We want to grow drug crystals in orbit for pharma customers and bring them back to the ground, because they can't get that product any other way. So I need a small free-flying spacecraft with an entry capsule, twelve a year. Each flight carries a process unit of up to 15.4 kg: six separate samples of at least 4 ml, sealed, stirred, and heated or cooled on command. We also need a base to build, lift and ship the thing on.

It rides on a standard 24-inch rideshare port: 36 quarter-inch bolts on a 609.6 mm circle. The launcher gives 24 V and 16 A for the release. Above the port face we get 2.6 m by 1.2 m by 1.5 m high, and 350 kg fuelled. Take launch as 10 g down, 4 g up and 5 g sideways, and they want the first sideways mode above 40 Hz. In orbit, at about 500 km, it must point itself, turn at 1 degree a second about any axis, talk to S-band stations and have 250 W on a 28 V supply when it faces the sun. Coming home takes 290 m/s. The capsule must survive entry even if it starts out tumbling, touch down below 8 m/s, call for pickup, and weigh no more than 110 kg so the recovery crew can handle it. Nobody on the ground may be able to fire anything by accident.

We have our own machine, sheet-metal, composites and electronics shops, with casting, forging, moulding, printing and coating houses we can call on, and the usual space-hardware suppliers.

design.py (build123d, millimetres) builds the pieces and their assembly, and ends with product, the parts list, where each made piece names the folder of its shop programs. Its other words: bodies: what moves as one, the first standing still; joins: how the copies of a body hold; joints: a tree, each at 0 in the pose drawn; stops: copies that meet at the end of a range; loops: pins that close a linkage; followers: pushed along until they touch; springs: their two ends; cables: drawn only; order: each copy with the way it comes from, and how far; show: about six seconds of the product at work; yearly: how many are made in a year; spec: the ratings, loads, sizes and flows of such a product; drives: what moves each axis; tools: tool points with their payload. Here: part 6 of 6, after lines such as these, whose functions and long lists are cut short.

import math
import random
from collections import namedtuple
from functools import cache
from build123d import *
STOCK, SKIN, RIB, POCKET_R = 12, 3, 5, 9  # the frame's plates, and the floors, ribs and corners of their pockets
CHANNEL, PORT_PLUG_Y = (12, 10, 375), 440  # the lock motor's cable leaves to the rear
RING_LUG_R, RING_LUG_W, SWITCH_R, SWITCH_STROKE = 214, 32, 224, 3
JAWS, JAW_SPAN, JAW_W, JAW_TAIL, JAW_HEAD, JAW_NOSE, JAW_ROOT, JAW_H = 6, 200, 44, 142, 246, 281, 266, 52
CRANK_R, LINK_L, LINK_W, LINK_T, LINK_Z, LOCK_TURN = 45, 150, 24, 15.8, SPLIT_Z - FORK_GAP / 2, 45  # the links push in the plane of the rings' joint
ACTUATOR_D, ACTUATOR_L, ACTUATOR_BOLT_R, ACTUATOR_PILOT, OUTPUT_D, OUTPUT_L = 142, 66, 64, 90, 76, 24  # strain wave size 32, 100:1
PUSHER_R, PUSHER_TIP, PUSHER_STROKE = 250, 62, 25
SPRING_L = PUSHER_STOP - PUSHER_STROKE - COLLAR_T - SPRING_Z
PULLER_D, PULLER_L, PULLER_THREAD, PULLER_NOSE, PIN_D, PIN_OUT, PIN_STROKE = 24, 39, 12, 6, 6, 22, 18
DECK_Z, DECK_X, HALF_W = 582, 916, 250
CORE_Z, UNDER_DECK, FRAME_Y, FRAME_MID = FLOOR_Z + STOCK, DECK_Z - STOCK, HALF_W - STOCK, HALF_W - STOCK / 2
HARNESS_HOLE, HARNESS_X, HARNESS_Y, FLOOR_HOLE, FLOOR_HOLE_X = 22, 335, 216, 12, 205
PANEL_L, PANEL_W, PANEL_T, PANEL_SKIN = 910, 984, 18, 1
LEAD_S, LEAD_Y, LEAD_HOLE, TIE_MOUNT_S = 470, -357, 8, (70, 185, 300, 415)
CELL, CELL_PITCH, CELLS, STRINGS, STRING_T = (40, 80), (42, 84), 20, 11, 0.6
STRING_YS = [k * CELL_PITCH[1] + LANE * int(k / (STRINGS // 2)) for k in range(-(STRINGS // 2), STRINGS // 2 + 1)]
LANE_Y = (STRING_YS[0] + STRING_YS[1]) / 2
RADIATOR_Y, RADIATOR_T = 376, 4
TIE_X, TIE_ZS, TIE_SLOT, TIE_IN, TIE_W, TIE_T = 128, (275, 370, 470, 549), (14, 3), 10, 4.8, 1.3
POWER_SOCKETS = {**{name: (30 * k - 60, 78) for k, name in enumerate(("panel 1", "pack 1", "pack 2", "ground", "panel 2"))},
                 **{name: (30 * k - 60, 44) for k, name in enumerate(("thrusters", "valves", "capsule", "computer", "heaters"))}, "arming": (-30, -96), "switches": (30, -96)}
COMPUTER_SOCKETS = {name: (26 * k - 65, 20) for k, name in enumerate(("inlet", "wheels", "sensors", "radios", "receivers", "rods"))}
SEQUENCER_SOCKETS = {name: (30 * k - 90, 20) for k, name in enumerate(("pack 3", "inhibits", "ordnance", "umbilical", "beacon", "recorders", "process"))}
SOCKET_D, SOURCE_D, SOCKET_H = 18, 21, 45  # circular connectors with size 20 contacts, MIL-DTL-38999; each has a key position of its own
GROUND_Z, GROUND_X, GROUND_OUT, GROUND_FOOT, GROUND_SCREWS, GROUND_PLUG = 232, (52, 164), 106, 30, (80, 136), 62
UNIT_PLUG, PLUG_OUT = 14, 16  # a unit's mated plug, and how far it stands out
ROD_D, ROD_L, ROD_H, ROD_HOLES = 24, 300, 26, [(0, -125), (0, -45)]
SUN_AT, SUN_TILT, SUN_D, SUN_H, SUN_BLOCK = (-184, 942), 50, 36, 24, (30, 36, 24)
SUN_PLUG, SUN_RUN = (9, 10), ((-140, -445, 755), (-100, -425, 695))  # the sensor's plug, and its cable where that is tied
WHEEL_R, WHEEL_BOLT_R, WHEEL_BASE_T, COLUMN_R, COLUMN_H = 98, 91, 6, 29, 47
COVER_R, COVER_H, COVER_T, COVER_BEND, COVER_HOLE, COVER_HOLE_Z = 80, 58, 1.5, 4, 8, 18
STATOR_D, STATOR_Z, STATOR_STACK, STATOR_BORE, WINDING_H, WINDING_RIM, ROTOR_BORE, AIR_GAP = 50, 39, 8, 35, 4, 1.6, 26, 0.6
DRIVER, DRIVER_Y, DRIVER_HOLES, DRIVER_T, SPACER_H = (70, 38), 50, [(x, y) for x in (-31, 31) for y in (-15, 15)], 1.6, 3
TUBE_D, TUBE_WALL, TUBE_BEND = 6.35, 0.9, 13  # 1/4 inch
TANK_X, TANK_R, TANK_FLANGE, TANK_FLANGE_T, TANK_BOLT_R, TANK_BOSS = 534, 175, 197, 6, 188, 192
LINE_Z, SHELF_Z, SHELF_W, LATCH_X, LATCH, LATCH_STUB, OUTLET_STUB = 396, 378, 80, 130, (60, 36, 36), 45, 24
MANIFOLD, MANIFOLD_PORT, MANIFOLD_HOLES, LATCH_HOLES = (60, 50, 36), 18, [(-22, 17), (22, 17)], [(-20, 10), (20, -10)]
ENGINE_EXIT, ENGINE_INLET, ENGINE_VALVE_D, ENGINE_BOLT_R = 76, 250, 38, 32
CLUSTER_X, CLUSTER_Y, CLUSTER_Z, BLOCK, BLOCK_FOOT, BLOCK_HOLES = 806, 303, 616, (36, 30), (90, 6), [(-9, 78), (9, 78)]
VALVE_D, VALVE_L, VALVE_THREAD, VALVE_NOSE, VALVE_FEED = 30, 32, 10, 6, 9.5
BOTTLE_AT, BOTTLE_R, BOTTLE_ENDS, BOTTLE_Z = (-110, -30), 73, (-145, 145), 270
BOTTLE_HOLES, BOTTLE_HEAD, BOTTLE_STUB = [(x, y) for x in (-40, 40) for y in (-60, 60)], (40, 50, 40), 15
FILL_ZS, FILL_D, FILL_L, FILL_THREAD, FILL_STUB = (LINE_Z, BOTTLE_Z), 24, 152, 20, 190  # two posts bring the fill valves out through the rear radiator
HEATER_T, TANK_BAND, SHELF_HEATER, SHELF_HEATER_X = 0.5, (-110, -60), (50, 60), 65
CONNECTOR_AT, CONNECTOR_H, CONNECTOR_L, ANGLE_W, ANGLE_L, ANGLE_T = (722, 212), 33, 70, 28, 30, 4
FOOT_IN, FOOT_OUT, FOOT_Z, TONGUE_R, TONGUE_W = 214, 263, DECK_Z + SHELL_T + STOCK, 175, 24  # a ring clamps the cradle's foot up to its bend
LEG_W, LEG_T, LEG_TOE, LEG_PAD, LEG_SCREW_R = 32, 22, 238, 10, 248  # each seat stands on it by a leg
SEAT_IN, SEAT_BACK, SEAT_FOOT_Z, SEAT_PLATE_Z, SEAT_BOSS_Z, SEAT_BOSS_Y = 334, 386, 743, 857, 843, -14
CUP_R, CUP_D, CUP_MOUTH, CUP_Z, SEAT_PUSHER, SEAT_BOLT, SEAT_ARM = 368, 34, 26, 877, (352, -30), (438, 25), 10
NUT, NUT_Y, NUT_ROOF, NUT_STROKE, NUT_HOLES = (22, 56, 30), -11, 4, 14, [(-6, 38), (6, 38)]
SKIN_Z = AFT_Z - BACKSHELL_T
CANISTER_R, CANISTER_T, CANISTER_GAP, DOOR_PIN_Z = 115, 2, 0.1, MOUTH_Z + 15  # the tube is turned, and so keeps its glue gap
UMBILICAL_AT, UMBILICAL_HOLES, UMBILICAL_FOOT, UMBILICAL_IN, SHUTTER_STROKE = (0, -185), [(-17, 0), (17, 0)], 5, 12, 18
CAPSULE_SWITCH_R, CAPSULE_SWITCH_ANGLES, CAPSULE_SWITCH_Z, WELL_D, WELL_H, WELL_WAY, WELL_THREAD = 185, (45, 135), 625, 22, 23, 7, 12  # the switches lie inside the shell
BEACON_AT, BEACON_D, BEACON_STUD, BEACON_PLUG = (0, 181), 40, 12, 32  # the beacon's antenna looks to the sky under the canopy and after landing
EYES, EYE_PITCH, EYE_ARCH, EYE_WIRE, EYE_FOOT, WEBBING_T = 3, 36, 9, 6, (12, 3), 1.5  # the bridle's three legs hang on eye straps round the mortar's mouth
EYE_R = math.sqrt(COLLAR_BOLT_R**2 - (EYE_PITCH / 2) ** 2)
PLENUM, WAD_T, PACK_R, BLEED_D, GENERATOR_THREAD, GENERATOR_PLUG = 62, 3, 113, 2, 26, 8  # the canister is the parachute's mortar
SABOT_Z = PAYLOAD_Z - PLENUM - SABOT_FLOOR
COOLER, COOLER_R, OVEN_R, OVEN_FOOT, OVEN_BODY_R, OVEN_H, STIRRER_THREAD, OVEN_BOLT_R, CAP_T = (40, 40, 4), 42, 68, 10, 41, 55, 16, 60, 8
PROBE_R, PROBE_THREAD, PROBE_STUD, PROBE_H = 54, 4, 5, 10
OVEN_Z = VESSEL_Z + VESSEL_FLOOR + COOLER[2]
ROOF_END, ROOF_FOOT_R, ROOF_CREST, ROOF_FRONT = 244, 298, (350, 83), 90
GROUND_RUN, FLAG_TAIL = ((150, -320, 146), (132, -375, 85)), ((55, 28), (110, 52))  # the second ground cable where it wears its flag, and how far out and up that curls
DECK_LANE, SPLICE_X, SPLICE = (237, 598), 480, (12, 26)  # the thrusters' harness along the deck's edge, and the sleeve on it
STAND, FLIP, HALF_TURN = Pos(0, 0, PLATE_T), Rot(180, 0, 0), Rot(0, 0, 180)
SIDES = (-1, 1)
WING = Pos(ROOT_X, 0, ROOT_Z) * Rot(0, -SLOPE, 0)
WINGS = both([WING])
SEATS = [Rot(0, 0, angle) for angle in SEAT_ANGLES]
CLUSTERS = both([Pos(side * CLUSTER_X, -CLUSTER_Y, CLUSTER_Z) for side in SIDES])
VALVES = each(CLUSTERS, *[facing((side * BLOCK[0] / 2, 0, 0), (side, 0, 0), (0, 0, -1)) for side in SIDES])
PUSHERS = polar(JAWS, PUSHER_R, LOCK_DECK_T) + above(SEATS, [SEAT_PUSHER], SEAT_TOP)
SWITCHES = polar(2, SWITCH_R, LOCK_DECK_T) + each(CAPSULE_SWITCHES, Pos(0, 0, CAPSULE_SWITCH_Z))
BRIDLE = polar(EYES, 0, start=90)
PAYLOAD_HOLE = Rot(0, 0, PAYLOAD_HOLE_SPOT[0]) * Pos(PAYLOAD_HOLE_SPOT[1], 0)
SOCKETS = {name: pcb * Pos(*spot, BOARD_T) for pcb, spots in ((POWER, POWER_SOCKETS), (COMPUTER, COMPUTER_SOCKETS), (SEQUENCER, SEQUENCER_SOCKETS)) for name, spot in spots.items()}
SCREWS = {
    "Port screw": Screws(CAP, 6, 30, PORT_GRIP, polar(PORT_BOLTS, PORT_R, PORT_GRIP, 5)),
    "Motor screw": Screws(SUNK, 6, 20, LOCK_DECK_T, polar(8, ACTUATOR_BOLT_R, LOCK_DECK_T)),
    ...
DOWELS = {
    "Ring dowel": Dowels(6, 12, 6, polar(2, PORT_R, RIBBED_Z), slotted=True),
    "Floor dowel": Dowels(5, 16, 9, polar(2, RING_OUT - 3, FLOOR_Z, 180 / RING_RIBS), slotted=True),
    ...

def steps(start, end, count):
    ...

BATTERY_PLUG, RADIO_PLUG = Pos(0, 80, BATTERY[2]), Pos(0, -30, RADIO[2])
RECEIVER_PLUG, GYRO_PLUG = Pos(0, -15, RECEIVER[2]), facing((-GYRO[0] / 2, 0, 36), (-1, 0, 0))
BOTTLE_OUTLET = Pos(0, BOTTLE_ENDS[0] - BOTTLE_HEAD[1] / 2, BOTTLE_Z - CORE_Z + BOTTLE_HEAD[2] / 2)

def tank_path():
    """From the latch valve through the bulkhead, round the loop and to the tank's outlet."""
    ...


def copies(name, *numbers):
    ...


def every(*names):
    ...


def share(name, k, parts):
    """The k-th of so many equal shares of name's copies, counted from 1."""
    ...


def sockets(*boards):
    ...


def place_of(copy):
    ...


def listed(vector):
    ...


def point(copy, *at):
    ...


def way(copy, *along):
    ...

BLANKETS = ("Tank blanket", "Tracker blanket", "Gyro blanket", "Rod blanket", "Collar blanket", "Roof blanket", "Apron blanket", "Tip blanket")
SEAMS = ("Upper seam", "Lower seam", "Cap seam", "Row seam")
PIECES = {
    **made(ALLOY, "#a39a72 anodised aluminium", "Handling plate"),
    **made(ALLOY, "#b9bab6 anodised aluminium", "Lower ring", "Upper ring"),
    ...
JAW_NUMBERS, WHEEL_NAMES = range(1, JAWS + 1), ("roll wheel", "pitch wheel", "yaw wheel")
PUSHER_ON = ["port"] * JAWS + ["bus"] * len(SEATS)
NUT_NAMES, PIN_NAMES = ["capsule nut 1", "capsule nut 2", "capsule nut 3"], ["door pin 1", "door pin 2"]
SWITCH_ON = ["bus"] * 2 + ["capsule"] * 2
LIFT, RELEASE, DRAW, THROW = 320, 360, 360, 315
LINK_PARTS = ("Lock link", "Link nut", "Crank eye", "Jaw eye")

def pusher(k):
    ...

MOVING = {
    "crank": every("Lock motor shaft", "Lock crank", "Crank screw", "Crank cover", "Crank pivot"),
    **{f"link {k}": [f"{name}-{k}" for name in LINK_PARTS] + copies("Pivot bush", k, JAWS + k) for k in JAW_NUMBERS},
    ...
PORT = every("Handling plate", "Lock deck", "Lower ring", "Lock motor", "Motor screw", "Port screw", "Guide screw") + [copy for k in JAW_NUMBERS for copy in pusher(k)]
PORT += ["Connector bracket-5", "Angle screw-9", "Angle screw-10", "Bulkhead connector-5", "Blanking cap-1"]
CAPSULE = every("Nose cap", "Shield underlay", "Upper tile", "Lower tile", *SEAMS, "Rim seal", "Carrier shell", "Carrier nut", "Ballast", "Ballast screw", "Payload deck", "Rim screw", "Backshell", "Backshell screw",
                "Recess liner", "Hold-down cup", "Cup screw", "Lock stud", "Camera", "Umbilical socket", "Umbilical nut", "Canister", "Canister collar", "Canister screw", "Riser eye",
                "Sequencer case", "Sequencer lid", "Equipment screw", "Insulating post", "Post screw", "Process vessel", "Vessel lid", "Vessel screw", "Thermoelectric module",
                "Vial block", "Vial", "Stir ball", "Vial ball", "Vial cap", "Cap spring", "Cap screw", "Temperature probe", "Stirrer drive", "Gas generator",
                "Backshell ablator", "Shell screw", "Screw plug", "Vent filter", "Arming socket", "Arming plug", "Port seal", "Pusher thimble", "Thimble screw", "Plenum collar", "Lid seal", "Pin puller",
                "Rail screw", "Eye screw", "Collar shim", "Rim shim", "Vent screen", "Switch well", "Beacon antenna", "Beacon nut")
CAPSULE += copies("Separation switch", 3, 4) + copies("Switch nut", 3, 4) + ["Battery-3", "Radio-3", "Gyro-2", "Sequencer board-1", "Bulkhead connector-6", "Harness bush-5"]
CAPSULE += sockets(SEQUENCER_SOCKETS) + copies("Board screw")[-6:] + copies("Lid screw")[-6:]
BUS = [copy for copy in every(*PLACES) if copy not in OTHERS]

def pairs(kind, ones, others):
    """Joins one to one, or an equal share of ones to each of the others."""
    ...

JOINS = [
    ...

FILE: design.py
    *[join for line_name, ends in {
        "Tank line": ("Tank", "Latch valve"), "Valve line": ("Latch valve", "Manifold"), "Engine line": ("Engine", "Manifold"), "Fill line": ("Fill valve", "Manifold"),
        "Charge line": ("Charge valve", "Gas bottle"), "Supply line": ("Gas bottle",),
    }.items() for end in ends for join in pairs("weld", every(line_name), every(end))],
    *pairs("weld", every("Riser line"), copies("Thruster block", 1, 2)), *pairs("weld", every("Gas line"), copies("Tank", 2, 1)), *pairs("weld", every("Gas line"), every("Service valve")),
    *pairs("weld", every("Left feed line", "Right feed line", "Supply line"), copies("Feed tee", 3)), *pairs("weld", every("Left feed line", "Right feed line"), copies("Feed tee", 1, 2)),
    *pairs("weld", every("Riser line"), copies("Feed tee", 1, 2)), *pairs("glue", every("Feed clamp", "Frame bush"), copies("Side frame", 1)),
    *pairs("glue", every("Tank heater"), every("Tank")), *pairs("glue", every("Shelf heater"), every("Valve shelf")),
    *pairs("weld", every("Left cross line", "Right cross line"), copies("Feed tee", 1, 2)), *pairs("weld", every("Left cross line", "Right cross line"), copies("Thruster block", 4, 3)),
    *pairs("weld", every("Nozzle"), every("Thruster block")), ["Pressure transducer-1", "Manifold-1", "weld"],  # screwed in, then sealed by a weld
    *pairs("glue", copies("Harness bush", 1, 2, 3, 4), every("Deck")), ["Harness bush-5", "Payload deck-1", "glue"], *pairs("glue", every("Floor bush"), every("Floor")),
    *pairs("glue", every("Line standoff"), every("Deck")), *pairs("tie", every("Blanket tie"), every("Front radiator", "Rear radiator")),
    *pairs("glue", every("Panel skin"), every("Panel core")), *pairs("glue", every("Cell string"), copies("Panel skin", 2, 4)),
    *[join for name in ("Panel spool", "Tie mount") for join in pairs("glue", every(name), copies("Panel skin", 1, 3))],
    *pairs("glue", every("Panel insert"), every("Panel core")), *pairs("glue", every("Panel bush"), every("Panel core")),
    *pairs("glue", every("Collar tie"), every("Cradle")), *pairs("glue", every("Thermoelectric module"), every("Process vessel")),
    *pairs("glue", every("Thermoelectric module"), every("Vial block")),
    # Cap and tiles are bonded with RTV-560 silicone adhesive on primer, under a vacuum bag, with shims in the seams; the same silicone then fills these
    *pairs("glue", every("Nose cap", "Shield underlay"), every("Carrier shell")), *pairs("glue", every("Upper tile", "Lower tile"), every("Shield underlay")),
    *pairs("glue", every("Upper seam"), every("Upper tile")), *pairs("glue", every("Lower seam"), every("Lower tile")),
    ["Cap seam-1", "Nose cap-1", "glue"], ["Row seam-1", "Lower tile-1", "glue"],
    *pairs("glue", every("Recess liner"), every("Backshell")), ["Camera-1", "Recess liner-1", "glue"], *pairs("glue", every("Canister collar", "Plenum collar"), every("Canister")),
    *pairs("glue", every("Backshell ablator", "Arming socket", "Vent filter", "Vent screen", "Switch well"), every("Backshell")), *pairs("glue", every("Screw plug"), every("Backshell ablator")),
    *pairs("glue", every("Port seal"), every("Recess liner")), ["Rim shim-1", "Payload deck-1", "glue"], *pairs("press", every("Switch striker"), every("Foot ring")),
    *[join for name, base in {"Ring": "Upper ring", "Floor": "Ribbed ring", "Frame": "Floor", "Deck": "Side frame", "Cradle": "Deck", "Seat": "Capsule seat", "Wedge": "Side frame"}.items()
      for join in pairs("press", every(f"{name} dowel"), every(base))],
    ["Parachute-1", "Parachute door-1", "glue"],  # the door is laced to the bag's closed end, and draws it off the canopy
    ["Mortar wad-1", "Sabot-1", "glue"],
    # The blankets hold by tape and by hook-and-loop strips, and peel off again
    *pairs("tie", every("Neck tie"), every("Tank blanket")), *pairs("glue", every("Blanket tape"), every("Tank blanket")), *pairs("glue", every("Crest tie"), every("Tracker blanket")),
    *pairs("glue", every("Tank blanket", "Collar blanket", "Roof blanket"), every("Deck")), *pairs("glue", every("Apron blanket"), every("Side frame")),
    *pairs("glue", every("Tracker blanket", "Gyro blanket", "Rod blanket"), copies("Wing", 2, 1, 1, 2)), *pairs("glue", every("Tip blanket"), copies("Side frame", 1, 1, 2, 2)),
]


def joint(name, kind, on, moves, copy, axis, **more):
    return {"name": name, "type": kind, "on": on, "moves": moves, "at": point(copy), "axis": axis, **more}


UPWARD, DOWNWARD = [0, 0, 1], [0, 0, -1]
UNLOCKED, UNPINNED, UNLATCHED = {"ring lock": LOCK_TURN}, dict.fromkeys(NUT_NAMES, NUT_STROKE), dict.fromkeys(PIN_NAMES, PIN_STROKE)
# The three releases are slides only along their first centimetres; beyond, the bodies fly free. The craft's own turning, which the wheels, rods and thrusters
# give about all three axes without limit, and its change of orbit by the engine have no joint
JOINTS = [
    joint("ring lock", "hinge", "port", "crank", "Lock crank-1", UPWARD, range=[0, LOCK_TURN]),
    *[joint(f"link {k}", "hinge", "crank", f"link {k}", f"Crank pivot-{k}", UPWARD) for k in JAW_NUMBERS],
    *[joint(f"jaw {k}", "slide", "port", f"jaw {k}", f"Jaw pivot-{k}", way(f"Clamp jaw-{k}", -1, 0, 0)) for k in JAW_NUMBERS],
    joint("launcher release", "slide", "port", "bus", "Upper ring-1", UPWARD, range=[0, LIFT], after=UNLOCKED, comes_out=True, holds_by="load"),
    *[joint(name, "hinge", "bus", name, f"Wheel shaft-{k}", way(f"Wheel shaft-{k}")) for k, name in enumerate(WHEEL_NAMES, 1)],
    joint("capsule release", "slide", "bus", "capsule", "Backshell-1", UPWARD, range=[0, RELEASE], after=UNPINNED, comes_out=True, holds_by=["Release nut jaw-1", "Lock stud-1"]),
    *[joint(name, "slide", "bus", name, f"Release nut-{k}", way(f"Release nut-{k}", 0, 1, 0), range=[0, NUT_STROKE]) for k, name in enumerate(NUT_NAMES, 1)],
    *[joint(name, "slide", "capsule", name, f"Pin puller-{k}", way(f"Pin puller-{k}"), range=[0, PIN_STROKE]) for k, name in enumerate(PIN_NAMES, 1)],
    joint("parachute", "slide", "capsule", "parachute", "Parachute-1", DOWNWARD, range=[0, DRAW], after={**UNPINNED, "capsule release": RELEASE, **UNLATCHED}, comes_out=True,
          holds_by=["Pin puller pin-1", "Parachute door-1"]),  # the gas generator throws it out at 13 m/s, and is not listed as a drive
    joint("sabot", "slide", "capsule", "sabot", "Sabot-1", DOWNWARD, range=[0, THROW], after={**UNPINNED, "capsule release": RELEASE, **UNLATCHED, "parachute": DRAW}, comes_out=True,
          holds_by=["Parachute-1", "Mortar wad-1"]),
    joint("shutter", "slide", "capsule", "shutter", "Umbilical shutter-1", DOWNWARD, range=[0, SHUTTER_STROKE]),
    joint("stirrer", "hinge", "capsule", "stirrer", "Stirrer drive-1", UPWARD),
    *[joint(f"pusher {k}", "slide", on, f"plunger {k}", f"Pusher housing-{k}", way(f"Pusher housing-{k}"), range=[0, PUSHER_STROKE]) for k, on in enumerate(PUSHER_ON, 1)],
    *[joint(f"switch {k}", "slide", on, f"switch {k}", f"Switch plunger-{k}", DOWNWARD, range=[0, SWITCH_STROKE]) for k, on in enumerate(SWITCH_ON, 1)],
]
PUSHED = ["Ribbed ring-1"] * JAWS + every("Pusher thimble")
SENSED = every("Lock deck", "Lock deck", "Switch striker")


def put(names, start=None, travel=60, **more):
    """Steps that bring those copies in: from a direction, or each along its own z."""
    groups = {}
    for copy in names:
        groups.setdefault(tuple(start or way(copy)), []).append(copy)
    return [{"put": group, "from": list(direction), "travel": travel, **more} for direction, group in groups.items()]


def under(names, travel=60):
    """As put, each against its own z."""
    return [step for copy in names for step in put([copy], way(copy, 0, 0, -1), travel)]


def screw(name, chosen=None):
    return put(chosen or copies(name), travel=SCREWS[name].length + 2)


def group(name, steps, start, travel=60, **more):
    """Built aside, then brought in."""
    moves = {"from": start, "travel": travel} if start else {}
    return [{"group": name, "steps": steps}, {"put": [f"@{name}"], **moves, **more}]


def wrap(names):
    """Ties are tied; blankets are wrapped round and taped"""
    return [{"put": [copy], "in_place": "tied"} for copy in names]


def charge(k):
    """A pusher is filled from behind once the joint is shut; its plug compresses the spring."""
    return under([f"Pusher plunger-{k}", *pusher(k)[1:]], 100)


def link_steps(k):
    """A link is laid on the crank, and swung into its jaw's fork."""
    rod, nut, inner, outer = (f"{name}-{k}" for name in LINK_PARTS)
    steps = put([rod]) + put([nut], way(rod), 20) + put([outer], way(rod), 20) + put([inner], way(nut), 20) + put(copies("Pivot bush", k, JAWS + k), travel=20)
    return group(f"link {k}", steps, UPWARD, turn={"at": point(inner), "axis": UPWARD, "angle": 18})


def cluster_steps(k):
    return group(f"cluster {k}", put(copies("Thruster block", k)) + put(share("Nozzle", k, 4), travel=12), UPWARD)


def valve_steps(k):
    """After the lines are welded, whose heat would spoil the O-rings."""
    valve = f"Thruster valve-{k}"
    return group(f"valve {k}", put([valve]) + under([f"Inner valve seal-{k}", f"Outer valve seal-{k}"], 12), way(valve), 12)


def puller_step(k):
    return [{"put": [f"Pin puller-{k}", f"Pin puller pin-{k}"], "from": way(f"Pin puller-{k}"), "travel": 30}]


def switch_step(*numbers):
    return put(copies("Separation switch", *numbers) + copies("Switch plunger", *numbers), UPWARD, 100) + put(copies("Switch nut", *numbers), UPWARD, 40)


def wheel_steps(k):
    def mine(name):
        return share(name, k, 3)

    out, back = way(f"Wheel base-{k}"), way(f"Wheel base-{k}", 0, 0, -1)
    lower, upper = zip(mine("Wheel bearing outer ring"), mine("Wheel bearing inner ring"))
    lower_clip, upper_clip = mine("Bearing clip")
    shaft = group(f"shaft {k}", put(mine("Wheel shaft")) + put(mine("Wheel rotor"), back), out)
    steps = put(mine("Wheel base")) + put(upper, out, 30) + put([upper_clip], out, 30) + put(mine("Wheel stator")) + shaft
    steps += put(mine("Wheel spacer") + mine("Wave spring"), back) + put(lower, back, 30) + put([lower_clip], back, 10)
    steps += put(mine("Wheel washer"), back) + screw("Shaft screw", mine("Shaft screw")) + put(mine("Board spacer")) + put(mine("Wheel driver board"))
    steps += screw("Driver screw", mine("Driver screw")) + put(mine("Flywheel")) + screw("Flywheel screw", mine("Flywheel screw")) + put(mine("Wheel cover"), out, 70) + put(mine("Grommet"), travel=10)
    return group(f"wheel {k}", steps, UPWARD, 420) + [{"put": mine("Wheel screw"), "path": [way(f"Wheel base-{k}", 0, 0, 78), [0, 0, 400]]}]


def case_steps(name, case, cover, boards, plugs, board_screws, lid_screws, start):
    steps = put([case]) + [step for pcb in boards for step in put([pcb])] + put(plugs) + screw("Board screw", board_screws) + put([cover]) + screw("Lid screw", lid_screws)
    return group(name, steps, start)


def panel_steps(k):
    def mine(name):
        return share(name, k, 2)

    (back, face), down = mine("Panel skin"), way(f"Wing-{k}", 0, 0, -1)
    steps = put(mine("Panel core")) + put([back]) + put([face], down) + put(mine("Cell string")) + put(mine("Panel spool") + mine("Panel insert") + mine("Panel bush") + mine("Tie mount"))
    steps += put(mine("Panel bracket"), way(f"Wing-{k}")) + screw("Panel screw", mine("Panel screw"))
    return group(f"panel {k}", steps, None, path=[way(f"Wing-{k}", 0, 0, -60), [1000 if k == 1 else -1000, 0, 0]]) + screw("Bracket screw", mine("Bracket screw"))


def dowels(name, chosen=None):
    return put(chosen or copies(name), travel=DOWELS[name].deep + 2)


def seat_steps(k):
    """Its pusher is filled here; the capsule's weight compresses it."""
    nut = put([f"Release nut-{k}", f"Release nut jaw-{k}"], DOWNWARD, 20) + screw("Nut screw", share("Nut screw", k, 3))
    spring = group(f"pusher {JAWS + k}", put(copies("Pusher housing", JAWS + k)) + charge(JAWS + k), UPWARD, 40)
    return group(f"seat {k}", put(copies("Capsule seat", k)) + dowels("Seat dowel", share("Seat dowel", k, 3)) + put(copies("Seat cone", k)) + nut + spring, UPWARD, 280)


def pour(names):
    return [{"put": [copy], "in_place": "poured"} for copy in names]


def aside(moving, case, *move):
    return {part: way(other, *move) for part, other in zip(every(moving), every(case))}


FRONT, REAR = [0, -1, 0], [0, 1, 0]
UNPINNED_DOOR = aside("Pin puller pin", "Pin puller", 0, 0, PIN_STROKE)
PORT_STEPS = [
    *put(every("Handling plate")),
    *group("lock deck", put(every("Lock deck")) + put(every("Lock motor", "Lock motor shaft"), DOWNWARD) + screw("Motor screw"), UPWARD),
    *put(every("Lower ring")), *screw("Port screw"), *put(every("Upper ring")),
    *[{"put": [jaw], "path": [way(jaw, -20, 0, 0), [0, 0, 80]]} for jaw in every("Clamp jaw")],
    *put(every("Guide screw")), *put(every("Lock crank")), *screw("Crank screw"),
    *[step for k in JAW_NUMBERS for step in link_steps(k)], *put(every("Crank cover")), *put(every("Crank pivot", "Jaw pivot")),
    *put(copies("Pusher housing", *JAW_NUMBERS), travel=40), *dowels("Ring dowel"), *put(every("Ribbed ring")), *dowels("Floor dowel"), *screw("Ring screw"), *switch_step(1, 2),
    *[step for k in JAW_NUMBERS for step in charge(k)],
]
CORE_STEPS = [
    *put(every("Floor")), *put(every("Floor bush")), *put(every("Engine"), DOWNWARD, 100), *screw("Engine screw"), *put(copies("Torque rod", 1)), *screw("Rod screw", share("Rod screw", 1, 3)),
    *put(every("Gas bottle")), *screw("Bottle screw"), *dowels("Frame dowel"), *put(every("Side frame"), UPWARD), *dowels("Deck dowel"), *dowels("Wedge dowel"),
    *put(every("Bulkhead"), UPWARD, 420), *screw("Foot screw"), *screw("Bulkhead screw"),
]
SHELF_STEPS = [
    *put(every("Valve shelf")), *put(every("Shelf heater")),
    *group("manifold", put(every("Manifold")) + put(every("Pressure transducer", "Valve line", "Fill line")) + under(every("Engine line")) + put(every("Latch valve")), UPWARD, 140),
    *screw("Valve screw"),
]
FRAME_STEPS = [
    *group("core", CORE_STEPS, UPWARD, 120), *screw("Floor screw"), *[step for k in (3, 2, 1) for step in wheel_steps(k)],
    *put(every("Fill post"), travel=20), *put(every("Fill valve", "Charge valve"), travel=FILL_STUB + 5), *put(every("Charge line"), UPWARD, 320),
    *put(every("Frame bush"), travel=15), {"put": every("Supply line"), "path": [[0, 0, 0.5], [0, 30, 0], [0, 0, 200]]},
    *group("shelf", SHELF_STEPS, UPWARD, 340), *screw("Shelf screw"), *put(every("Tank line"), travel=80),
    *put(copies("Wing", 1), [1, 0, 0], 650), *put(copies("Wing", 2), [-1, 0, 0], 650), *screw("Wing screw"), *put(every("Tip rib")), *screw("Tip rib screw"),
    *put(copies("Gyro", 1)), *screw("Gyro screw"), *put(copies("Torque rod", 3)), *screw("Rod screw", share("Rod screw", 3, 3)),
    *put(every("Tracker wedge")), *screw("Wedge screw"), *put(every("Star tracker")), *screw("Tracker screw"),
    *put(copies("Feed tee", 3), FRONT), *put(every("Left feed line", "Right feed line"), FRONT), *wrap(every("Feed clamp")),
    *put(share("Outrigger", 1, 2), FRONT), *put(share("Outrigger", 2, 2), REAR), *screw("Outrigger screw"),
    *group("deck", put(every("Deck")) + put(copies("Harness bush", 1, 2, 3, 4) + copies("Torque rod", 2)) + screw("Rod screw", share("Rod screw", 2, 3)), UPWARD, 200),
    *screw("Deck screw"), *screw("Deck centre screw"), *screw("Deck end screw"),
    *[step for k in (1, 2) for step in group(f"tank {k}", put(copies("Tank", k)) + under(copies("Tank heater", k), 150), UPWARD, 220)], *screw("Tank screw"), *put(every("Service valve")), *put(every("Gas line")),
    *put(copies("Feed tee", 1, 2), FRONT), *put(every("Riser line")), *put(every("Left cross line", "Right cross line"), travel=120), *wrap(every("Line standoff")),
    *[step for k, _ in enumerate(CLUSTERS, 1) for step in cluster_steps(k)],
    *screw("Block screw"), *[step for k, _ in enumerate(VALVES, 1) for step in valve_steps(k)],
    *put(every("Connector bracket")), *screw("Angle screw"), *put(copies("Bulkhead connector", 1, 2, 3, 4, 5), travel=40), *put(every("Blanking cap"), travel=40),
    *put(every("Ground bracket"), FRONT), *screw("Ground screw"), *put(every("Ground connector"), travel=15),
    *put(every("Umbilical plug")), *screw("Umbilical screw"), *dowels("Cradle dowel"),
]
FRONT_STEPS = [
    *put(every("Front radiator")),
    *case_steps("tray", "Avionics tray-1", "Tray lid-1", ["Power board-1", "Computer board-1"], sockets(POWER_SOCKETS, COMPUTER_SOCKETS), copies("Board screw")[:-6], copies("Lid screw")[:-6], REAR),
    *put(every("Tray washer"), travel=10), *screw("Tray screw"), *put(copies("Radio", 1, 2) + every("Navigation receiver")), *screw("Radio screw"), *screw("Earth screw"), *put(every("Earth nut")),
]
REAR_STEPS = [*put(every("Rear radiator")), *put(copies("Battery", 1, 2)), *screw("Battery screw")]
CRADLE_STEPS = [
    *put(every("Cradle")), *[{"put": [nut], "path": [[0, 0, -2], way(nut, -30, 0, 0), [0, 0, 30]]} for nut in every("Cradle nut")],
    *put(every("Foot ring"), travel=280), *dowels("Switch striker"), *[step for k, _ in enumerate(SEATS, 1) for step in seat_steps(k)],
    *put(every("Cradle flange"), travel=100), *screw("Flange screw"), *screw("Seat screw"), *screw("Seat bolt"),
    *put(every("Antenna arm"), FRONT), *screw("Arm screw"), *put(every("Collar tie"), travel=10),
]
MAST_STEPS = [
    *put(every("Antenna plate")), *put(every("Sun sensor block")), *screw("Sun block screw"), *put(every("Sun sensor")), *put(every("S-band antenna")), *screw("Patch screw"),
]
PROCESS_STEPS = [
    *put(every("Process vessel")), *put(every("Thermoelectric module"), travel=150), *put(every("Vial block"), travel=150), *put(every("Vial", "Temperature probe"), travel=150),
    *put(every("Stir ball"), travel=150), *put(every("Vial ball"), travel=100), *put(every("Vial cap"), travel=100), *put(every("Cap spring")), *screw("Cap screw"),
    *group("stirrer", put(every("Stirrer drive", "Stirrer shaft")) + put(every("Stirrer magnet"), DOWNWARD, 20), UPWARD, 130),
    *put(every("Lid seal")), *put(every("Vessel lid")), *screw("Vessel screw"), *put(copies("Bulkhead connector", 6)),
]
PAYLOAD_STEPS = [
    *put(every("Payload deck")), *put(copies("Harness bush", 5)), *put(every("Gas generator")), *under(every("Hold-down cup", "Pusher thimble")),
    *screw("Cup screw"), *screw("Thimble screw"), *put(every("Plenum collar")), *screw("Canister screw"),
    *case_steps("sequencer", "Sequencer case-1", "Sequencer lid-1", ["Sequencer board-1"], sockets(SEQUENCER_SOCKETS), copies("Board screw")[-6:], copies("Lid screw")[-6:], DOWNWARD),
    *put(["Battery-3", "Radio-3", "Gyro-2"]), *screw("Equipment screw"), *screw("Rail screw"), *put(every("Insulating post")), *group("process unit", PROCESS_STEPS, UPWARD), *screw("Post screw"),
]
BACKSHELL_STEPS = [
    *put(every("Backshell")), *put(every("Backshell ablator"), DOWNWARD, 360), *[{"put": [liner], "path": [way(liner, -40, 0, 20), [0, 0, 260]]} for liner in every("Recess liner")],
    *put(every("Camera"), travel=10), *put(every("Umbilical socket", "Umbilical shutter"), DOWNWARD), *put(every("Umbilical nut")), *under(every("Vent filter"), 25),
    *under(every("Beacon antenna")), *put(every("Beacon nut", "Vent screen", "Switch well")), *under(every("Arming socket"), 10), *put(every("Arming plug"), travel=25), *switch_step(3, 4),
]
CAPSULE_STEPS = [
    *put(every("Carrier shell")), *[{"put": [nut], "path": [[0, 0, 2], way(nut, -30, 0, 0), [0, 0, -30]]} for nut in every("Carrier nut")],
    *put(every("Ballast"), DOWNWARD, 360), *screw("Ballast screw"),
    *pour(every("Shield underlay")), *put(every("Lower tile")), *put(every("Upper tile")), *put(every("Nose cap")), *pour(every(*SEAMS)),
    *put(every("Rim seal"), DOWNWARD), *group("payload", PAYLOAD_STEPS, DOWNWARD, 260), *screw("Rim screw"),
    *put(every("Canister"), DOWNWARD), *put(every("Canister collar"), DOWNWARD), *puller_step(1), *puller_step(2), *put(every("Collar shim"), DOWNWARD),
    *group("backshell", BACKSHELL_STEPS, DOWNWARD, 360), *screw("Backshell screw"), *put(every("Riser eye")), *screw("Eye screw"),
    *pour(every("Rim shim")), *screw("Shell screw"), *put(every("Screw plug"), travel=10), *pour(every("Port seal")), *put(every("Lock stud"), DOWNWARD),
    *group("sabot", put(every("Sabot")) + under(every("Sabot seal", "Mortar wad"), 20), DOWNWARD, 330, aside=UNPINNED_DOOR),
    *group("parachute", put(every("Parachute door")) + put(every("Parachute")), DOWNWARD, 300, aside=UNPINNED_DOOR),
]
ORDER = [
    *PORT_STEPS, *FRAME_STEPS, *group("front radiator", FRONT_STEPS, FRONT, 140), *group("rear radiator", REAR_STEPS, REAR, 140), *put(every("Radiator washer"), travel=10), *screw("Radiator screw"),
    *group("cradle", CRADLE_STEPS, UPWARD, 300), *screw("Cradle screw"), *screw("Leg screw"),
    *group("mast", MAST_STEPS, FRONT), *screw("Mast screw"), *put(every("Navigation antenna")), *put(every("Antenna washer"), travel=10), *screw("Antenna screw"),
    *group("capsule", CAPSULE_STEPS, UPWARD, 360, aside=aside("Release nut jaw", "Release nut", 0, NUT_STROKE, 0)),
    *put(every("Harness sleeve"), UPWARD, 20), *wrap(every("Tip blanket")), *put(every("Earth tab"), travel=10), *screw("Tab screw"), *wrap(every(*BLANKETS[:-1], "Blanket tie", "Neck tie")),
    *wrap(every("Blanket tape", "Crest tie", "Harness tie", "Flag tie")), *panel_steps(1), *panel_steps(2),
]


def cable(d, finish, body, *corners):
    """A run through those corners, each rounded to four diameters."""
    corners = [Vector(corner) + STAND.position for corner in corners]
    runs = [b - a for a, b in zip(corners, corners[1:])]
    cuts = [0, *[4 * d * math.tan(math.radians(a.get_angle(b)) / 2) for a, b in zip(runs, runs[1:])], 0]
    through = []
    for start, run, first, last in zip(corners, runs, cuts, cuts[1:]):
        along, spare = run.normalized(), run.length - first - last
        spots = [first, run.length - last] if spare > 1 else [run.length * first / (first + last)]
        through += [[body, listed(start + along * spot), listed(along)] for spot in spots]
    return {"d": d, "finish": finish, "through": through}


def at(copy, *corners):
    """Corners given on that copy."""
    return [(STAND.inverse() * place_of(copy) * Pos(*corner)).position for corner in corners]


def leave(copy, place, *lengths):
    """A plug's end, and points straight out from it."""
    return at(copy, *[(place * Pos(0, 0, length)).position for length in lengths])


def into(socket, lead=110):
    """The last run to a board's socket; on the bus, a lead of 110 starts inside the core."""
    return [(SOCKETS[socket] * Pos(0, 0, SOCKET_H + length)).position for length in (lead, 0)]


def out_of(socket, lead=110):
    return into(socket, lead)[::-1]


def mirrored(x, y, *corners):
    return [(x * a, y * b, c) for a, b, c in corners]


def around(r, z, start, end):
    return [(Rot(0, 0, angle) * Pos(r, 0, z)).position for angle in steps(start, end, math.ceil(abs(end - start) / 30))]


SLEEVED, DARK, COAX, WARM = "#e6e6e0 plastic", "black rubber", "#cfd2d4 plastic", "#b5651d plastic"
SLOT_Z = DECK_Z + ROOF_FRONT - 4.5  # between the radiator's top and the roof blanket
LEAD_W = -PANEL_T - STRING_T - 0.5


def harness(d, *corners):
    return cable(d, SLEEVED, "bus", *corners)

def array_cable(side, socket, *last):
    panel = [(LEAD_S, LANE_Y, LEAD_W), (LEAD_S, LANE_Y, 20), (LEAD_S - 18, LEAD_Y, 8), (LEAD_S - 45, LEAD_Y, 5), (50, LEAD_Y, 5), (10, LEAD_Y + 12, 7), (-25, -290, 2)]
    corners = [tuple((WING * Pos(*corner)).position) for corner in panel] + [(305, -205, 190), (266, -160, 192), (212, -140, 235), (212, -140, 320)]
    return cable(3, DARK, "bus", *mirrored(side, 1, *corners), *last, *into(socket))


def string_cables(wing, hand):
    """Links that join a panel's strings at both ends, and the two leads that run along the lane to the hole."""
    runs = []
    for side in SIDES:
        end = PANEL_L / 2 + side * (CELLS * CELL_PITCH[0] / 2 + 1.5)
        runs += [[(end, a), (end, b)] for a, b in zip(STRING_YS, STRING_YS[1:])]
        runs += [[(end, STRING_YS[0]), (end - side * 3, LANE_Y), (LEAD_S, LANE_Y)]]
    return [cable(1, COAX, "bus", *[(wing * Pos(s, hand * y, LEAD_W)).position for s, y in run]) for run in runs]


def thruster_cables(x, y):
    """From the power board to a corner's connector on the deck, and on to its two valves."""
    (plug_x, plug_y), plug_z, reach = CONNECTOR_AT, DECK_Z + CONNECTOR_H, BLOCK[0] / 2 + VALVE_L
    inner, outer = (plug_x - CONNECTOR_L / 2, plug_y, plug_z), (plug_x + CONNECTOR_L / 2, plug_y, plug_z)
    deck = [(HARNESS_X, HARNESS_Y, 520), (HARNESS_X, HARNESS_Y, 608), (420, *DECK_LANE), (610, *DECK_LANE), (655, plug_y, plug_z), inner]
    bay = [(290, 130, 490)] if x != y else [(290, -130, 490), (300, 150, 500)]
    core = [(180, -130, 490)] if x > 0 else [(-175, 130, 490)]
    return [harness(5, *out_of("thrusters"), *core, *mirrored(x, y, *bay, *deck)),
            harness(3, *mirrored(x, y, outer, (800, plug_y - 4, plug_z + 3), (872, 238, 630), (908, 282, 620), (890, CLUSTER_Y, CLUSTER_Z), (CLUSTER_X + reach, CLUSTER_Y, CLUSTER_Z))),
            harness(2, *mirrored(x, y, outer, (776, plug_y, plug_z), (772, 262, 646), (742, 292, 642), (740, CLUSTER_Y, CLUSTER_Z), (CLUSTER_X - reach, CLUSTER_Y, CLUSTER_Z)))]


def heater_cables(side):
    """To a tank's heater and a shelf heater; from the latter, a resistance wire lies under tape along the tank's line."""
    band, over = sum(TANK_BAND) / 2, LINE_Z + TUBE_D / 2 + 0.5
    skin = math.sqrt((TANK_R + HEATER_T) ** 2 - (band - TANK_FLANGE_T / 2) ** 2)
    tank = [(TANK_X - 0.8 * r, -0.6 * r, DECK_Z + band) for r in (skin + 50, skin)]
    pad = (SHELF_HEATER_X, -SHELF_HEATER[1] / 2 + 5, SHELF_Z + HEATER_T)
    return [harness(3, *out_of("heaters"), *mirrored(side, side, (170, -130, 465), (290, -130, 465), *tank)),
            harness(2, *out_of("heaters"), (side * 65, -100, 430), *mirrored(side, side, (*pad[:2], 430), pad)),
            cable(1, WARM, "bus", *mirrored(side, side, pad, (95, -24, 390), (165, -24, over), (180, 0, over), *[(LATCH_X + LATCH_STUB + x, y, over) for y, _, x in tank_path()[1:]]))]


def wheel_cables(k, *between_them):
    base = f"Wheel base-{k}"
    return [harness(4, *at(base, (0, DRIVER_Y + 12, COVER_HOLE_Z), (0, WHEEL_R + 22, COVER_HOLE_Z)), *between_them, *into("wheels")),
            harness(2, *at(base, (0, STATOR_D / 2 - WINDING_RIM, COLUMN_H + 3), (0, COLUMN_R + 8, COLUMN_H + 3), (0, COLUMN_R + 8, WHEEL_BASE_T + SPACER_H + DRIVER_T)))]


def nut_cable(k):
    """Down beside the seat's leg, over the foot ring and through the deck's bore."""
    end, middle, lane = NUT_Y + NUT[1], SEAT_BOSS_Z - NUT[2] / 2, LEG_W / 2 + 4
    down = [(CUP_R, end, middle), (CUP_R, end + 9, middle), (CUP_R + 6, end + 6, 780), (350, lane, 725), (258, lane, FOOT_Z + 3), (200, lane, FOOT_Z + 3), (140, lane, DECK_Z + 5), (135, lane, 520)]
    return harness(3, *at(f"Capsule seat-{k}", *down), *into("valves"))


def mast_cable(d, finish, x, outside, inside):
    return cable(d, finish, "bus", *outside, (x, -RADIATOR_Y - 24, SLOT_Z), (x, -RADIATOR_Y + 14, SLOT_Z), (x, -RADIATOR_Y + 20, 620), *inside)


def capsule_cable(d, socket, *corners):
    return cable(d, SLEEVED, "capsule", *out_of(socket, 60), *corners)


def bridle(leg):
    """From its eye over the mortar's lip and beside the pack to the bag's mouth, where the three legs join the riser; all lies on the cold side of the sabot."""
    lane, bar, mouth = (PACK_R + CANISTER_R) / 2, SKIN_Z - EYE_ARCH + (EYE_WIRE + WEBBING_T) / 2, SABOT_Z - WAD_T - 5
    run = cable(WEBBING_T, "#d9c46a plastic", "capsule", *[(leg * Pos(r, 0, z)).position for r, z in ((EYE_R, bar), (lane, bar), (lane, mouth))])
    run["through"][-1][0] = "parachute"
    return run


def through_deck(x, y, *heights):
    """A lane of the payload deck's harness way."""
    return [(PAYLOAD_HOLE * Pos(x, y, z)).position for z in heights]


def ground_cables(k, finish, inside, *hang):
    connector = f"Ground connector-{k}"
    return [harness(5, *inside, *at(connector, (0, -35, -9), (0, -5.2, -9))), cable(18, finish, "bus", *at(connector, (0, 0, GROUND_PLUG), (0, 0, GROUND_PLUG + 24)), *hang)]


# Rails. Panels: 2 x 11 strings, 46 V, 5.5 A each; each has a shunt regulator and a blocking diode on the power board (sockets panel 1 and 2).
# Main rail: two packs, 28.8 V, each behind a 15 A fuse (pack 1 and 2). The first ground cable charges them through a diode, 8 A (ground).
# Armed rail: 28.8 V, 15 A. Its switch closes only through the launcher's two separation switches in series (switches), or the ground cable's test line; open, it cuts
# everything on the bus. It feeds the logic (3.3 V, 1 A, from a converter on each board) and, each behind a 6.3 A fuse, capsule, computer and heaters.
# Heaters, each with a switch: the engine's catalyst 1.8 A, 2 tanks 1.1 A, shelf and lines 0.7 A; their socket also takes the transducer and two temperatures (heaters).
# Fire rail: from the armed rail, by a switch that needs both the arming plug (arming) and the controller. Pulling the plug cuts every valve and release, as a stop
# button would. Each coil has a switch: 8 thruster valves, 0.3 A each (thrusters); engine 1 A, 2 latch valves 0.7 A, the bottle's valve 0.4 A, 3 release nuts 2 A (valves).
# Computer board (inlet): outlets fused at 4 A carry supply and CAN bus to 3 wheel drivers, 1 A each from the rail, with their Hall sensors (wheels), trackers, gyro and
# sun sensor (sensors), radios and receivers. Three bridges drive the torque rods, 0.1 A each (rods).
# Capsule: while mated it runs from the umbilical, through a diode, which also trickles into its pack (umbilical). That pack, 28.8 V, 10 A (pack 3), is switched on only by
# the capsule's arming plug and its two separation switches in series (inhibits). A transistor on the board then bridges both switches, and holds the supply on until the
# plug is pulled. The beacon has its own antenna in the rear face, on a coaxial lead. Gas generator and 2 door pin pullers, 2 A each (ordnance), hang on that pack alone,
# behind a second switch, a bridge in the arming plug and a switch each; the safe plug shorts the initiator. Fused outlets serve the beacon, gyro and camera (recorders)
# and stirrer; three bridges drive the modules either way, 1.4 A each, and read the probe (process).
# The launcher drives the ring lock: 24 V, 16 A for the motor's peak, on four poles each way at the plate's connector; the other four serve its brake and end switches.
# Each run is a sleeved bundle with all its leads; runs that end on one plug join in its backshell. Most of their lacing is not drawn
CABLES = [
    array_cable(1, "panel 1", (120, -185, 445)), array_cable(-1, "panel 2", (-195, -170, 440)), *[run for wing, hand in zip(WINGS, (1, -1)) for run in string_cables(wing, hand)],
    harness(6, *leave("Battery-1", BATTERY_PLUG, PLUG_OUT, 110), (60, 90, 500), (-100, -130, 500), *into("pack 1")),
    harness(6, *leave("Battery-2", BATTERY_PLUG, PLUG_OUT, 110), (-95, 60, 490), (-130, -130, 490), *into("pack 2")),
    harness(6, *out_of("computer", 36), (-145, -280, 505), (150, -275, 505), *into("inlet", 36)),
    *[run for x in SIDES for y in SIDES for run in thruster_cables(x, y)], *[run for side in SIDES for run in heater_cables(side)],
    *[harness(3, *out_of(socket), (-20, -130, 360), (-8, -60, 310), (0, -60, z), (0, -ENGINE_VALVE_D / 2, z)) for socket, z in (("valves", 215), ("heaters", 190))],
    cable(1, WARM, "bus", (-SHELF_HEATER_X, 25, SHELF_Z + HEATER_T), (-40, 32, 400), (MANIFOLD_PORT, 40, LINE_Z + 3.7), (MANIFOLD_PORT, FRAME_Y, LINE_Z + 3.7)),
    cable(1, WARM, "bus", (SHELF_HEATER_X, -25, SHELF_Z + HEATER_T), (60, -46, 388), (50, -46, 355), (3.7, 0, 350), (3.7, 0, ENGINE_INLET)),
    harness(3, *out_of("valves"), (-55, -170, 420), (-50, -180, 300), *at("Gas bottle-1", *[(x, BOTTLE_OUTLET.position.Y, BOTTLE_Z - CORE_Z) for x in (55, BOTTLE_HEAD[0] / 2)])),
    *[harness(3, *out_of("valves"), (side * 100, -90, 500), *leave(valve, Pos(0, 0, LATCH[2] + 40), 45, 0)) for side, valve in zip((1, -1), every("Latch valve"))],
    harness(3, *out_of("heaters"), (-50, -90, 505), *at("Pressure transducer-1", (0, 0, 95), (0, 0, 55))),
    harness(6, *out_of("capsule"), *at("Umbilical plug-1", (0, 0, -110), (0, 0, -30))), *[nut_cable(k) for k in (1, 2, 3)],
    *[harness(3, (side * SWITCH_R, 0, 93), (side * SWITCH_R, 0, 112), (side * FLOOR_HOLE_X, 0, 138), (side * FLOOR_HOLE_X, 0, 250), (side * 200, -80, 350), (side * 170, -110, 445),
              (-175, -170, 449), (-175, -292, 449), (-175, -292, 340), *into("switches", 28)) for side in SIDES],
    *ground_cables(1, "white plastic", [*out_of("ground", 28), (-145, -292, 440), (-145, -294, 380), (30, -294, 290)], (100, -385, 95), (114, -422, 11)),
    *ground_cables(2, DARK, [*out_of("arming", 28), (0, -280, 280), (120, -270, 270)], GROUND_RUN[1], (126, -420, 11)),
    cable(3, "#e8561a plastic", "bus", *[at("Flag tie-1", (15 + out, 0, TIE_W / 2))[0] + Vector(0, 0, up) for out, up in ((0, 0), *FLAG_TAIL)]),  # that tie's limp tail, which flags the cable to be pulled
    *wheel_cables(1, (195, -80, 470)), *wheel_cables(2, (-60, 120, 480), (80, -100, 510)), *wheel_cables(3, (-8, -150, 300), (80, -180, 365), (160, -175, 440)),
    harness(4, *at("Star tracker-1", (23, 0, 20), (90, 0, 12)), (-300, -283, 505), (100, -280, 512), *into("sensors", 44)),
    harness(4, *at("Star tracker-2", (23, 0, 20), (90, 0, 12)), (300, 283, 505), (145, 280, 505), (140, 0, 520), *into("sensors")),
    harness(4, *leave("Gyro-1", GYRO_PLUG, PLUG_OUT, 100), (200, -280, 505), *into("sensors", 44)),
    mast_cable(5, SLEEVED, -22, [*at("Sun sensor-1", (-SUN_D / 2 - SUN_PLUG[1], 0, 8), (-50, 0, 8)), (-216, -490, 890), (-176, -470, 825), *SUN_RUN],
               [(-10, -300, 540), (100, -280, 520), *into("sensors", 44)]),
    *[mast_cable(3, COAX, x, [*at(antenna, (0, 0, -PLUG_OUT), (0, 0, -32)), (10, -462, 945), (45 + x / 2, -474, 945), (66 + x / 2, -492, 900), (66 + x / 2, -492, 842), (45, -465, 775)],
                 [(x, -320, 570), *leave(radio, RADIO_PLUG, PLUG_OUT + 30, PLUG_OUT)]) for x, antenna, radio in zip((12, 20), every("S-band antenna"), copies("Radio", 1, 2))],
    *[mast_cable(3, "#2a4fb0 plastic", x, [*at("Navigation antenna-1", (0, 0, -PLUG_OUT), (0, 0, -32)), (-130, -461, 778), (-142, -440, 735), (-70, -415, 690)],
                 [(x, -318, 585), *leave(receiver, RECEIVER_PLUG, PLUG_OUT + 22, PLUG_OUT)]) for x, receiver in zip((-8, 0), every("Navigation receiver"))],
    *[harness(4, *leave(radio, RADIO_PLUG, PLUG_OUT, PLUG_OUT + 45), *into("radios", 40)) for radio in copies("Radio", 1, 2)],
    *[harness(3, *leave(receiver, RECEIVER_PLUG, PLUG_OUT, PLUG_OUT + 24), (70, -280, 530), *into("receivers", 40)) for receiver in every("Navigation receiver")],
    harness(3, *at("Torque rod-1", (0, -ROD_L / 2, ROD_H), (0, -ROD_L / 2 - 30, ROD_H)), (150, 80, 330), (80, 70, 470), (65, -80, 480), *into("rods")),
    harness(2, *at("Torque rod-2", (0, -ROD_L / 2, ROD_H), (0, -ROD_L / 2 - 45, ROD_H)), *at("Bulkhead connector-1", (0, 0, -60), (0, 0, -CONNECTOR_L / 2))),
    harness(3, *at("Torque rod-3", (0, -ROD_L / 2, ROD_H), (0, -ROD_L / 2 - 30, ROD_H)), (-310, 290, 415), (-290, 290, 480), (-180, 285, 490), (-170, 100, 515), (65, -100, 520), *into("rods")),
    cable(7, DARK, "port", (0, ACTUATOR_D / 2 - 10, -45), (0, 130, -45), (0, 220, -CHANNEL[1] / 2), (0, 345, -CHANNEL[1] / 2),
          (0, 378, CONNECTOR_H), (0, PORT_PLUG_Y - CONNECTOR_L / 2, CONNECTOR_H)),
    *[bridle(leg) for leg in BRIDLE],
    capsule_cable(6, "pack 3", *around(200, 800, 130, 70), *through_deck(3, -4, 820, 1112), *leave("Battery-3", BATTERY_PLUG, PLUG_OUT + 30, PLUG_OUT)),
    capsule_cable(6, "umbilical", *around(190, 770, 195, 245), *at("Umbilical socket-1", (0, 0, 110), (0, 0, 40))),
    capsule_cable(4, "beacon", *around(290, 805, 150, 125), *leave("Radio-3", RADIO_PLUG, PLUG_OUT + 60, PLUG_OUT)),
    cable(3, COAX, "capsule", *leave("Radio-3", RADIO_PLUG, PLUG_OUT, PLUG_OUT + 40), *at("Beacon antenna-1", (0, 0, 110), (0, 0, BEACON_PLUG))),
    capsule_cable(4, "recorders", *around(165, 860, 195, 205), *leave("Gyro-2", GYRO_PLUG, PLUG_OUT + 17, PLUG_OUT)),
    capsule_cable(3, "recorders", *around(255, 835, 195, 215), *at("Camera-1", (0, 0, 45), (0, 0, 24))),
    capsule_cable(3, "ordnance", (-205, 0, 720), *at("Pin puller-2", (0, 0, PULLER_L + 25), (0, 0, PULLER_L))),
    capsule_cable(3, "ordnance", *around(190, 740, 140, 20), *at("Pin puller-1", (0, 0, PULLER_L + 25), (0, 0, PULLER_L))),
    capsule_cable(3, "inhibits", *around(250, 790, 150, 60), (240, 240, 830), *at("Arming socket-1", (0, 0, -48), (0, 0, -28))),
    *[capsule_cable(3, "inhibits", *around(205, 775, 160, angle + 15), *at(switch, (0, 0, 125), (0, 0, 85))) for angle, switch in zip(CAPSULE_SWITCH_ANGLES, copies("Separation switch", 3, 4))],
    capsule_cable(6, "process", *around(175, 815, 130, 70), *through_deck(3, 4, 835, 1100), *through_deck(-18, 4, 1190, 1239), *at("Bulkhead connector-6", (0, 0, 59), (0, 0, CONNECTOR_L / 2))),
    *[cable(2, "#c0281e plastic", "capsule", *at("Bulkhead connector-6", (0, 0, -CONNECTOR_L / 2), (0, 0, -75)), *around(95, OVEN_Z + 10, 90 + turn, 120 * k - turn),
            *at(f"Thermoelectric module-{k + 1}", (45, 0, 2), (COOLER[0] / 2, 0, 2))) for k, turn in enumerate((-20, 8, 20))],
    cable(2, "#c0281e plastic", "capsule", *at("Bulkhead connector-6", (0, 0, -CONNECTOR_L / 2), (0, 0, -50)), *at("Stirrer drive-1", (0, 60, 20), (0, 12.5, 20))),
    cable(2, "#c0281e plastic", "capsule", *at("Bulkhead connector-6", (0, 0, -CONNECTOR_L / 2), (0, 0, -62)), *at("Temperature probe-1", (30, 0, 32), (0, 0, 28), (0, 0, PROBE_H))),
    capsule_cable(2, "ordnance", *around(160, 830, 130, 70), *through_deck(-5, 0, 850, 995), (30, 105, 995), *at("Gas generator-1", (0, 0, -50), (0, 0, -STOCK - GENERATOR_PLUG))),
]

product = {
    "name": "Varda W-4 bus with re-entry capsule",
    "yearly": 12,
    "pieces": PIECES,
    "bodies": {"port": PORT, "bus": BUS, "capsule": CAPSULE, **MOVING},
    "joins": JOINS,
    "joints": JOINTS,
    "loops": [{"between": [f"link {k}", f"jaw {k}"], "at": point(f"Jaw pivot-{k}"), "axis": UPWARD} for k in JAW_NUMBERS],
    "stops": [
        {"joint": "launcher release", "at": 0, "between": ["Upper ring-1", "Lower ring-1"]},
        {"joint": "capsule release", "at": 0, "between": ["Hold-down cup-1", "Seat cone-1"]},
        {"joint": "sabot", "at": 0, "between": ["Sabot-1", "Plenum collar-1"]},
        {"joint": "shutter", "at": SHUTTER_STROKE, "between": ["Umbilical shutter-1", "Umbilical socket-1"]},
        *[{"joint": name, "at": at, "between": [f"Pin puller pin-{k}", f"Pin puller-{k}"]} for k, name in enumerate(PIN_NAMES, 1) for at in (0, PIN_STROKE)],
        *[{"joint": name, "at": at, "between": [f"Release nut jaw-{k}", f"Release nut-{k}"]} for k, name in enumerate(NUT_NAMES, 1) for at in (0, NUT_STROKE)],
        *[{"joint": f"pusher {k}", "at": PUSHER_STROKE, "between": [f"Pusher plunger-{k}", f"Pusher housing-{k}"]} for k, _ in enumerate(PUSHERS, 1)],
        *[{"joint": f"switch {k}", "at": SWITCH_STROKE, "between": [f"Switch plunger-{k}", f"Separation switch-{k}"]} for k, _ in enumerate(SWITCHES, 1)],
    ],
    "followers": [
        *[{"joint": f"pusher {k}", "between": [f"Pusher plunger-{k}", pushed], "toward": 1} for k, pushed in enumerate(PUSHED, 1)],
        *[{"joint": f"switch {k}", "between": [f"Switch plunger-{k}", sensed], "toward": 1} for k, sensed in enumerate(SENSED, 1)],
        {"joint": "shutter", "between": ["Umbilical shutter-1", "Umbilical plug-1"], "toward": 1},
    ],
    "springs": [{"copy": f"Pusher spring-{k}", "from": [on, point(f"Pusher spring-{k}")], "to": [f"plunger {k}", point(f"Pusher spring-{k}", 0, 0, SPRING_L)]}
                for k, on in enumerate(PUSHER_ON, 1)],
    "drives": [
        {"joint": "ring lock", "by": ["Lock motor-1", "Lock motor shaft-1"], "rated": 96, "peak": 260, "speed": 24, "brake": True},
        *[{"joint": name, "by": [f"Wheel stator-{k}", f"Wheel rotor-{k}"], "rated": 0.08, "peak": 0.11, "speed": 24000} for k, name in enumerate(WHEEL_NAMES, 1)],
        *[{"joint": name, "by": [f"Pin puller-{k}", f"Pin puller pin-{k}"], "rated": 450, "peak": 450, "speed": 300} for k, name in enumerate(PIN_NAMES, 1)],
        *[{"joint": name, "by": [f"Release nut-{k}", f"Release nut jaw-{k}"], "rated": 1500, "peak": 1500, "speed": 300} for k, name in enumerate(NUT_NAMES, 1)],
        {"joint": "stirrer", "by": ["Stirrer drive-1", "Stirrer shaft-1"], "rated": 0.02, "peak": 0.04, "speed": 1800},
    ],
    "tools": [{"on": "Payload deck-1", "at": point("Vial block-1"), "payload_kg": 15.4}],
    "cables": CABLES,
    "order": ORDER,
    "show": [
        {"move": UNLOCKED, "seconds": 1.9},
        {"move": {"launcher release": LIFT}, "seconds": 1.2},
        {"move": {**dict.fromkeys(WHEEL_NAMES, 1440), "stirrer": 720}, "seconds": 1, "steady": True},
        {"move": UNPINNED, "seconds": 0.3},
        {"move": {"capsule release": RELEASE}, "seconds": 1.4},
        {"move": UNLATCHED, "seconds": 0.3},
        {"move": {"parachute": THROW, "sabot": THROW}, "seconds": 0.8},
        {"move": {"parachute": DRAW}, "seconds": 0.2},
    ],
    "spec": {
        "grams": 520000,  # an estimate: 300 kg at launch less 40 kg of propellant, and 260 kg of handling plate and launcher's ring
        "volts": 28,
        "mates": [["Lower ring-1", "PCD 609.6"]],
        "loads": [
            {"on": "Process vessel-1", "newtons": 1500, "way": DOWNWARD},  # 15.4 kg at 10 g; launch is taken as 10 g down, 4 g up and 5 g sideways
            {"on": "Riser eye-1", "newtons": 3300, "way": DOWNWARD},  # the reefed canopy opens, at worst on one leg of the bridle
            {"in": "Manifold-1", "bar": 24},  # 40 kg leave 12 litres of gas, which falls to 6 bar, and give 330 m/s
            {"in": "Charge line-1", "bar": 300},  # 1.1 kg of nitrogen give 700 N s; steering the return burn takes 360 to 430
            {"in": "Canister-1", "bar": 3.5},
            {"in": "Backshell-1", "bar": 0.05},  # the most that the vents leave between inside and outside, in ascent and descent
        ],
        "flows": [{"of": "ADN monopropellant", "bar": 24, "in": point("Tank line-1", 0, 0, 20), "out": point("Engine-1", 0, 0, -46), "bore": 3},
                  {"of": "nitrogen", "bar": 10, "in": point("Feed tee-3", 0, 0, 20), "out": point("Nozzle-1", 0, 0, 20), "bore": 1}],
    },
}
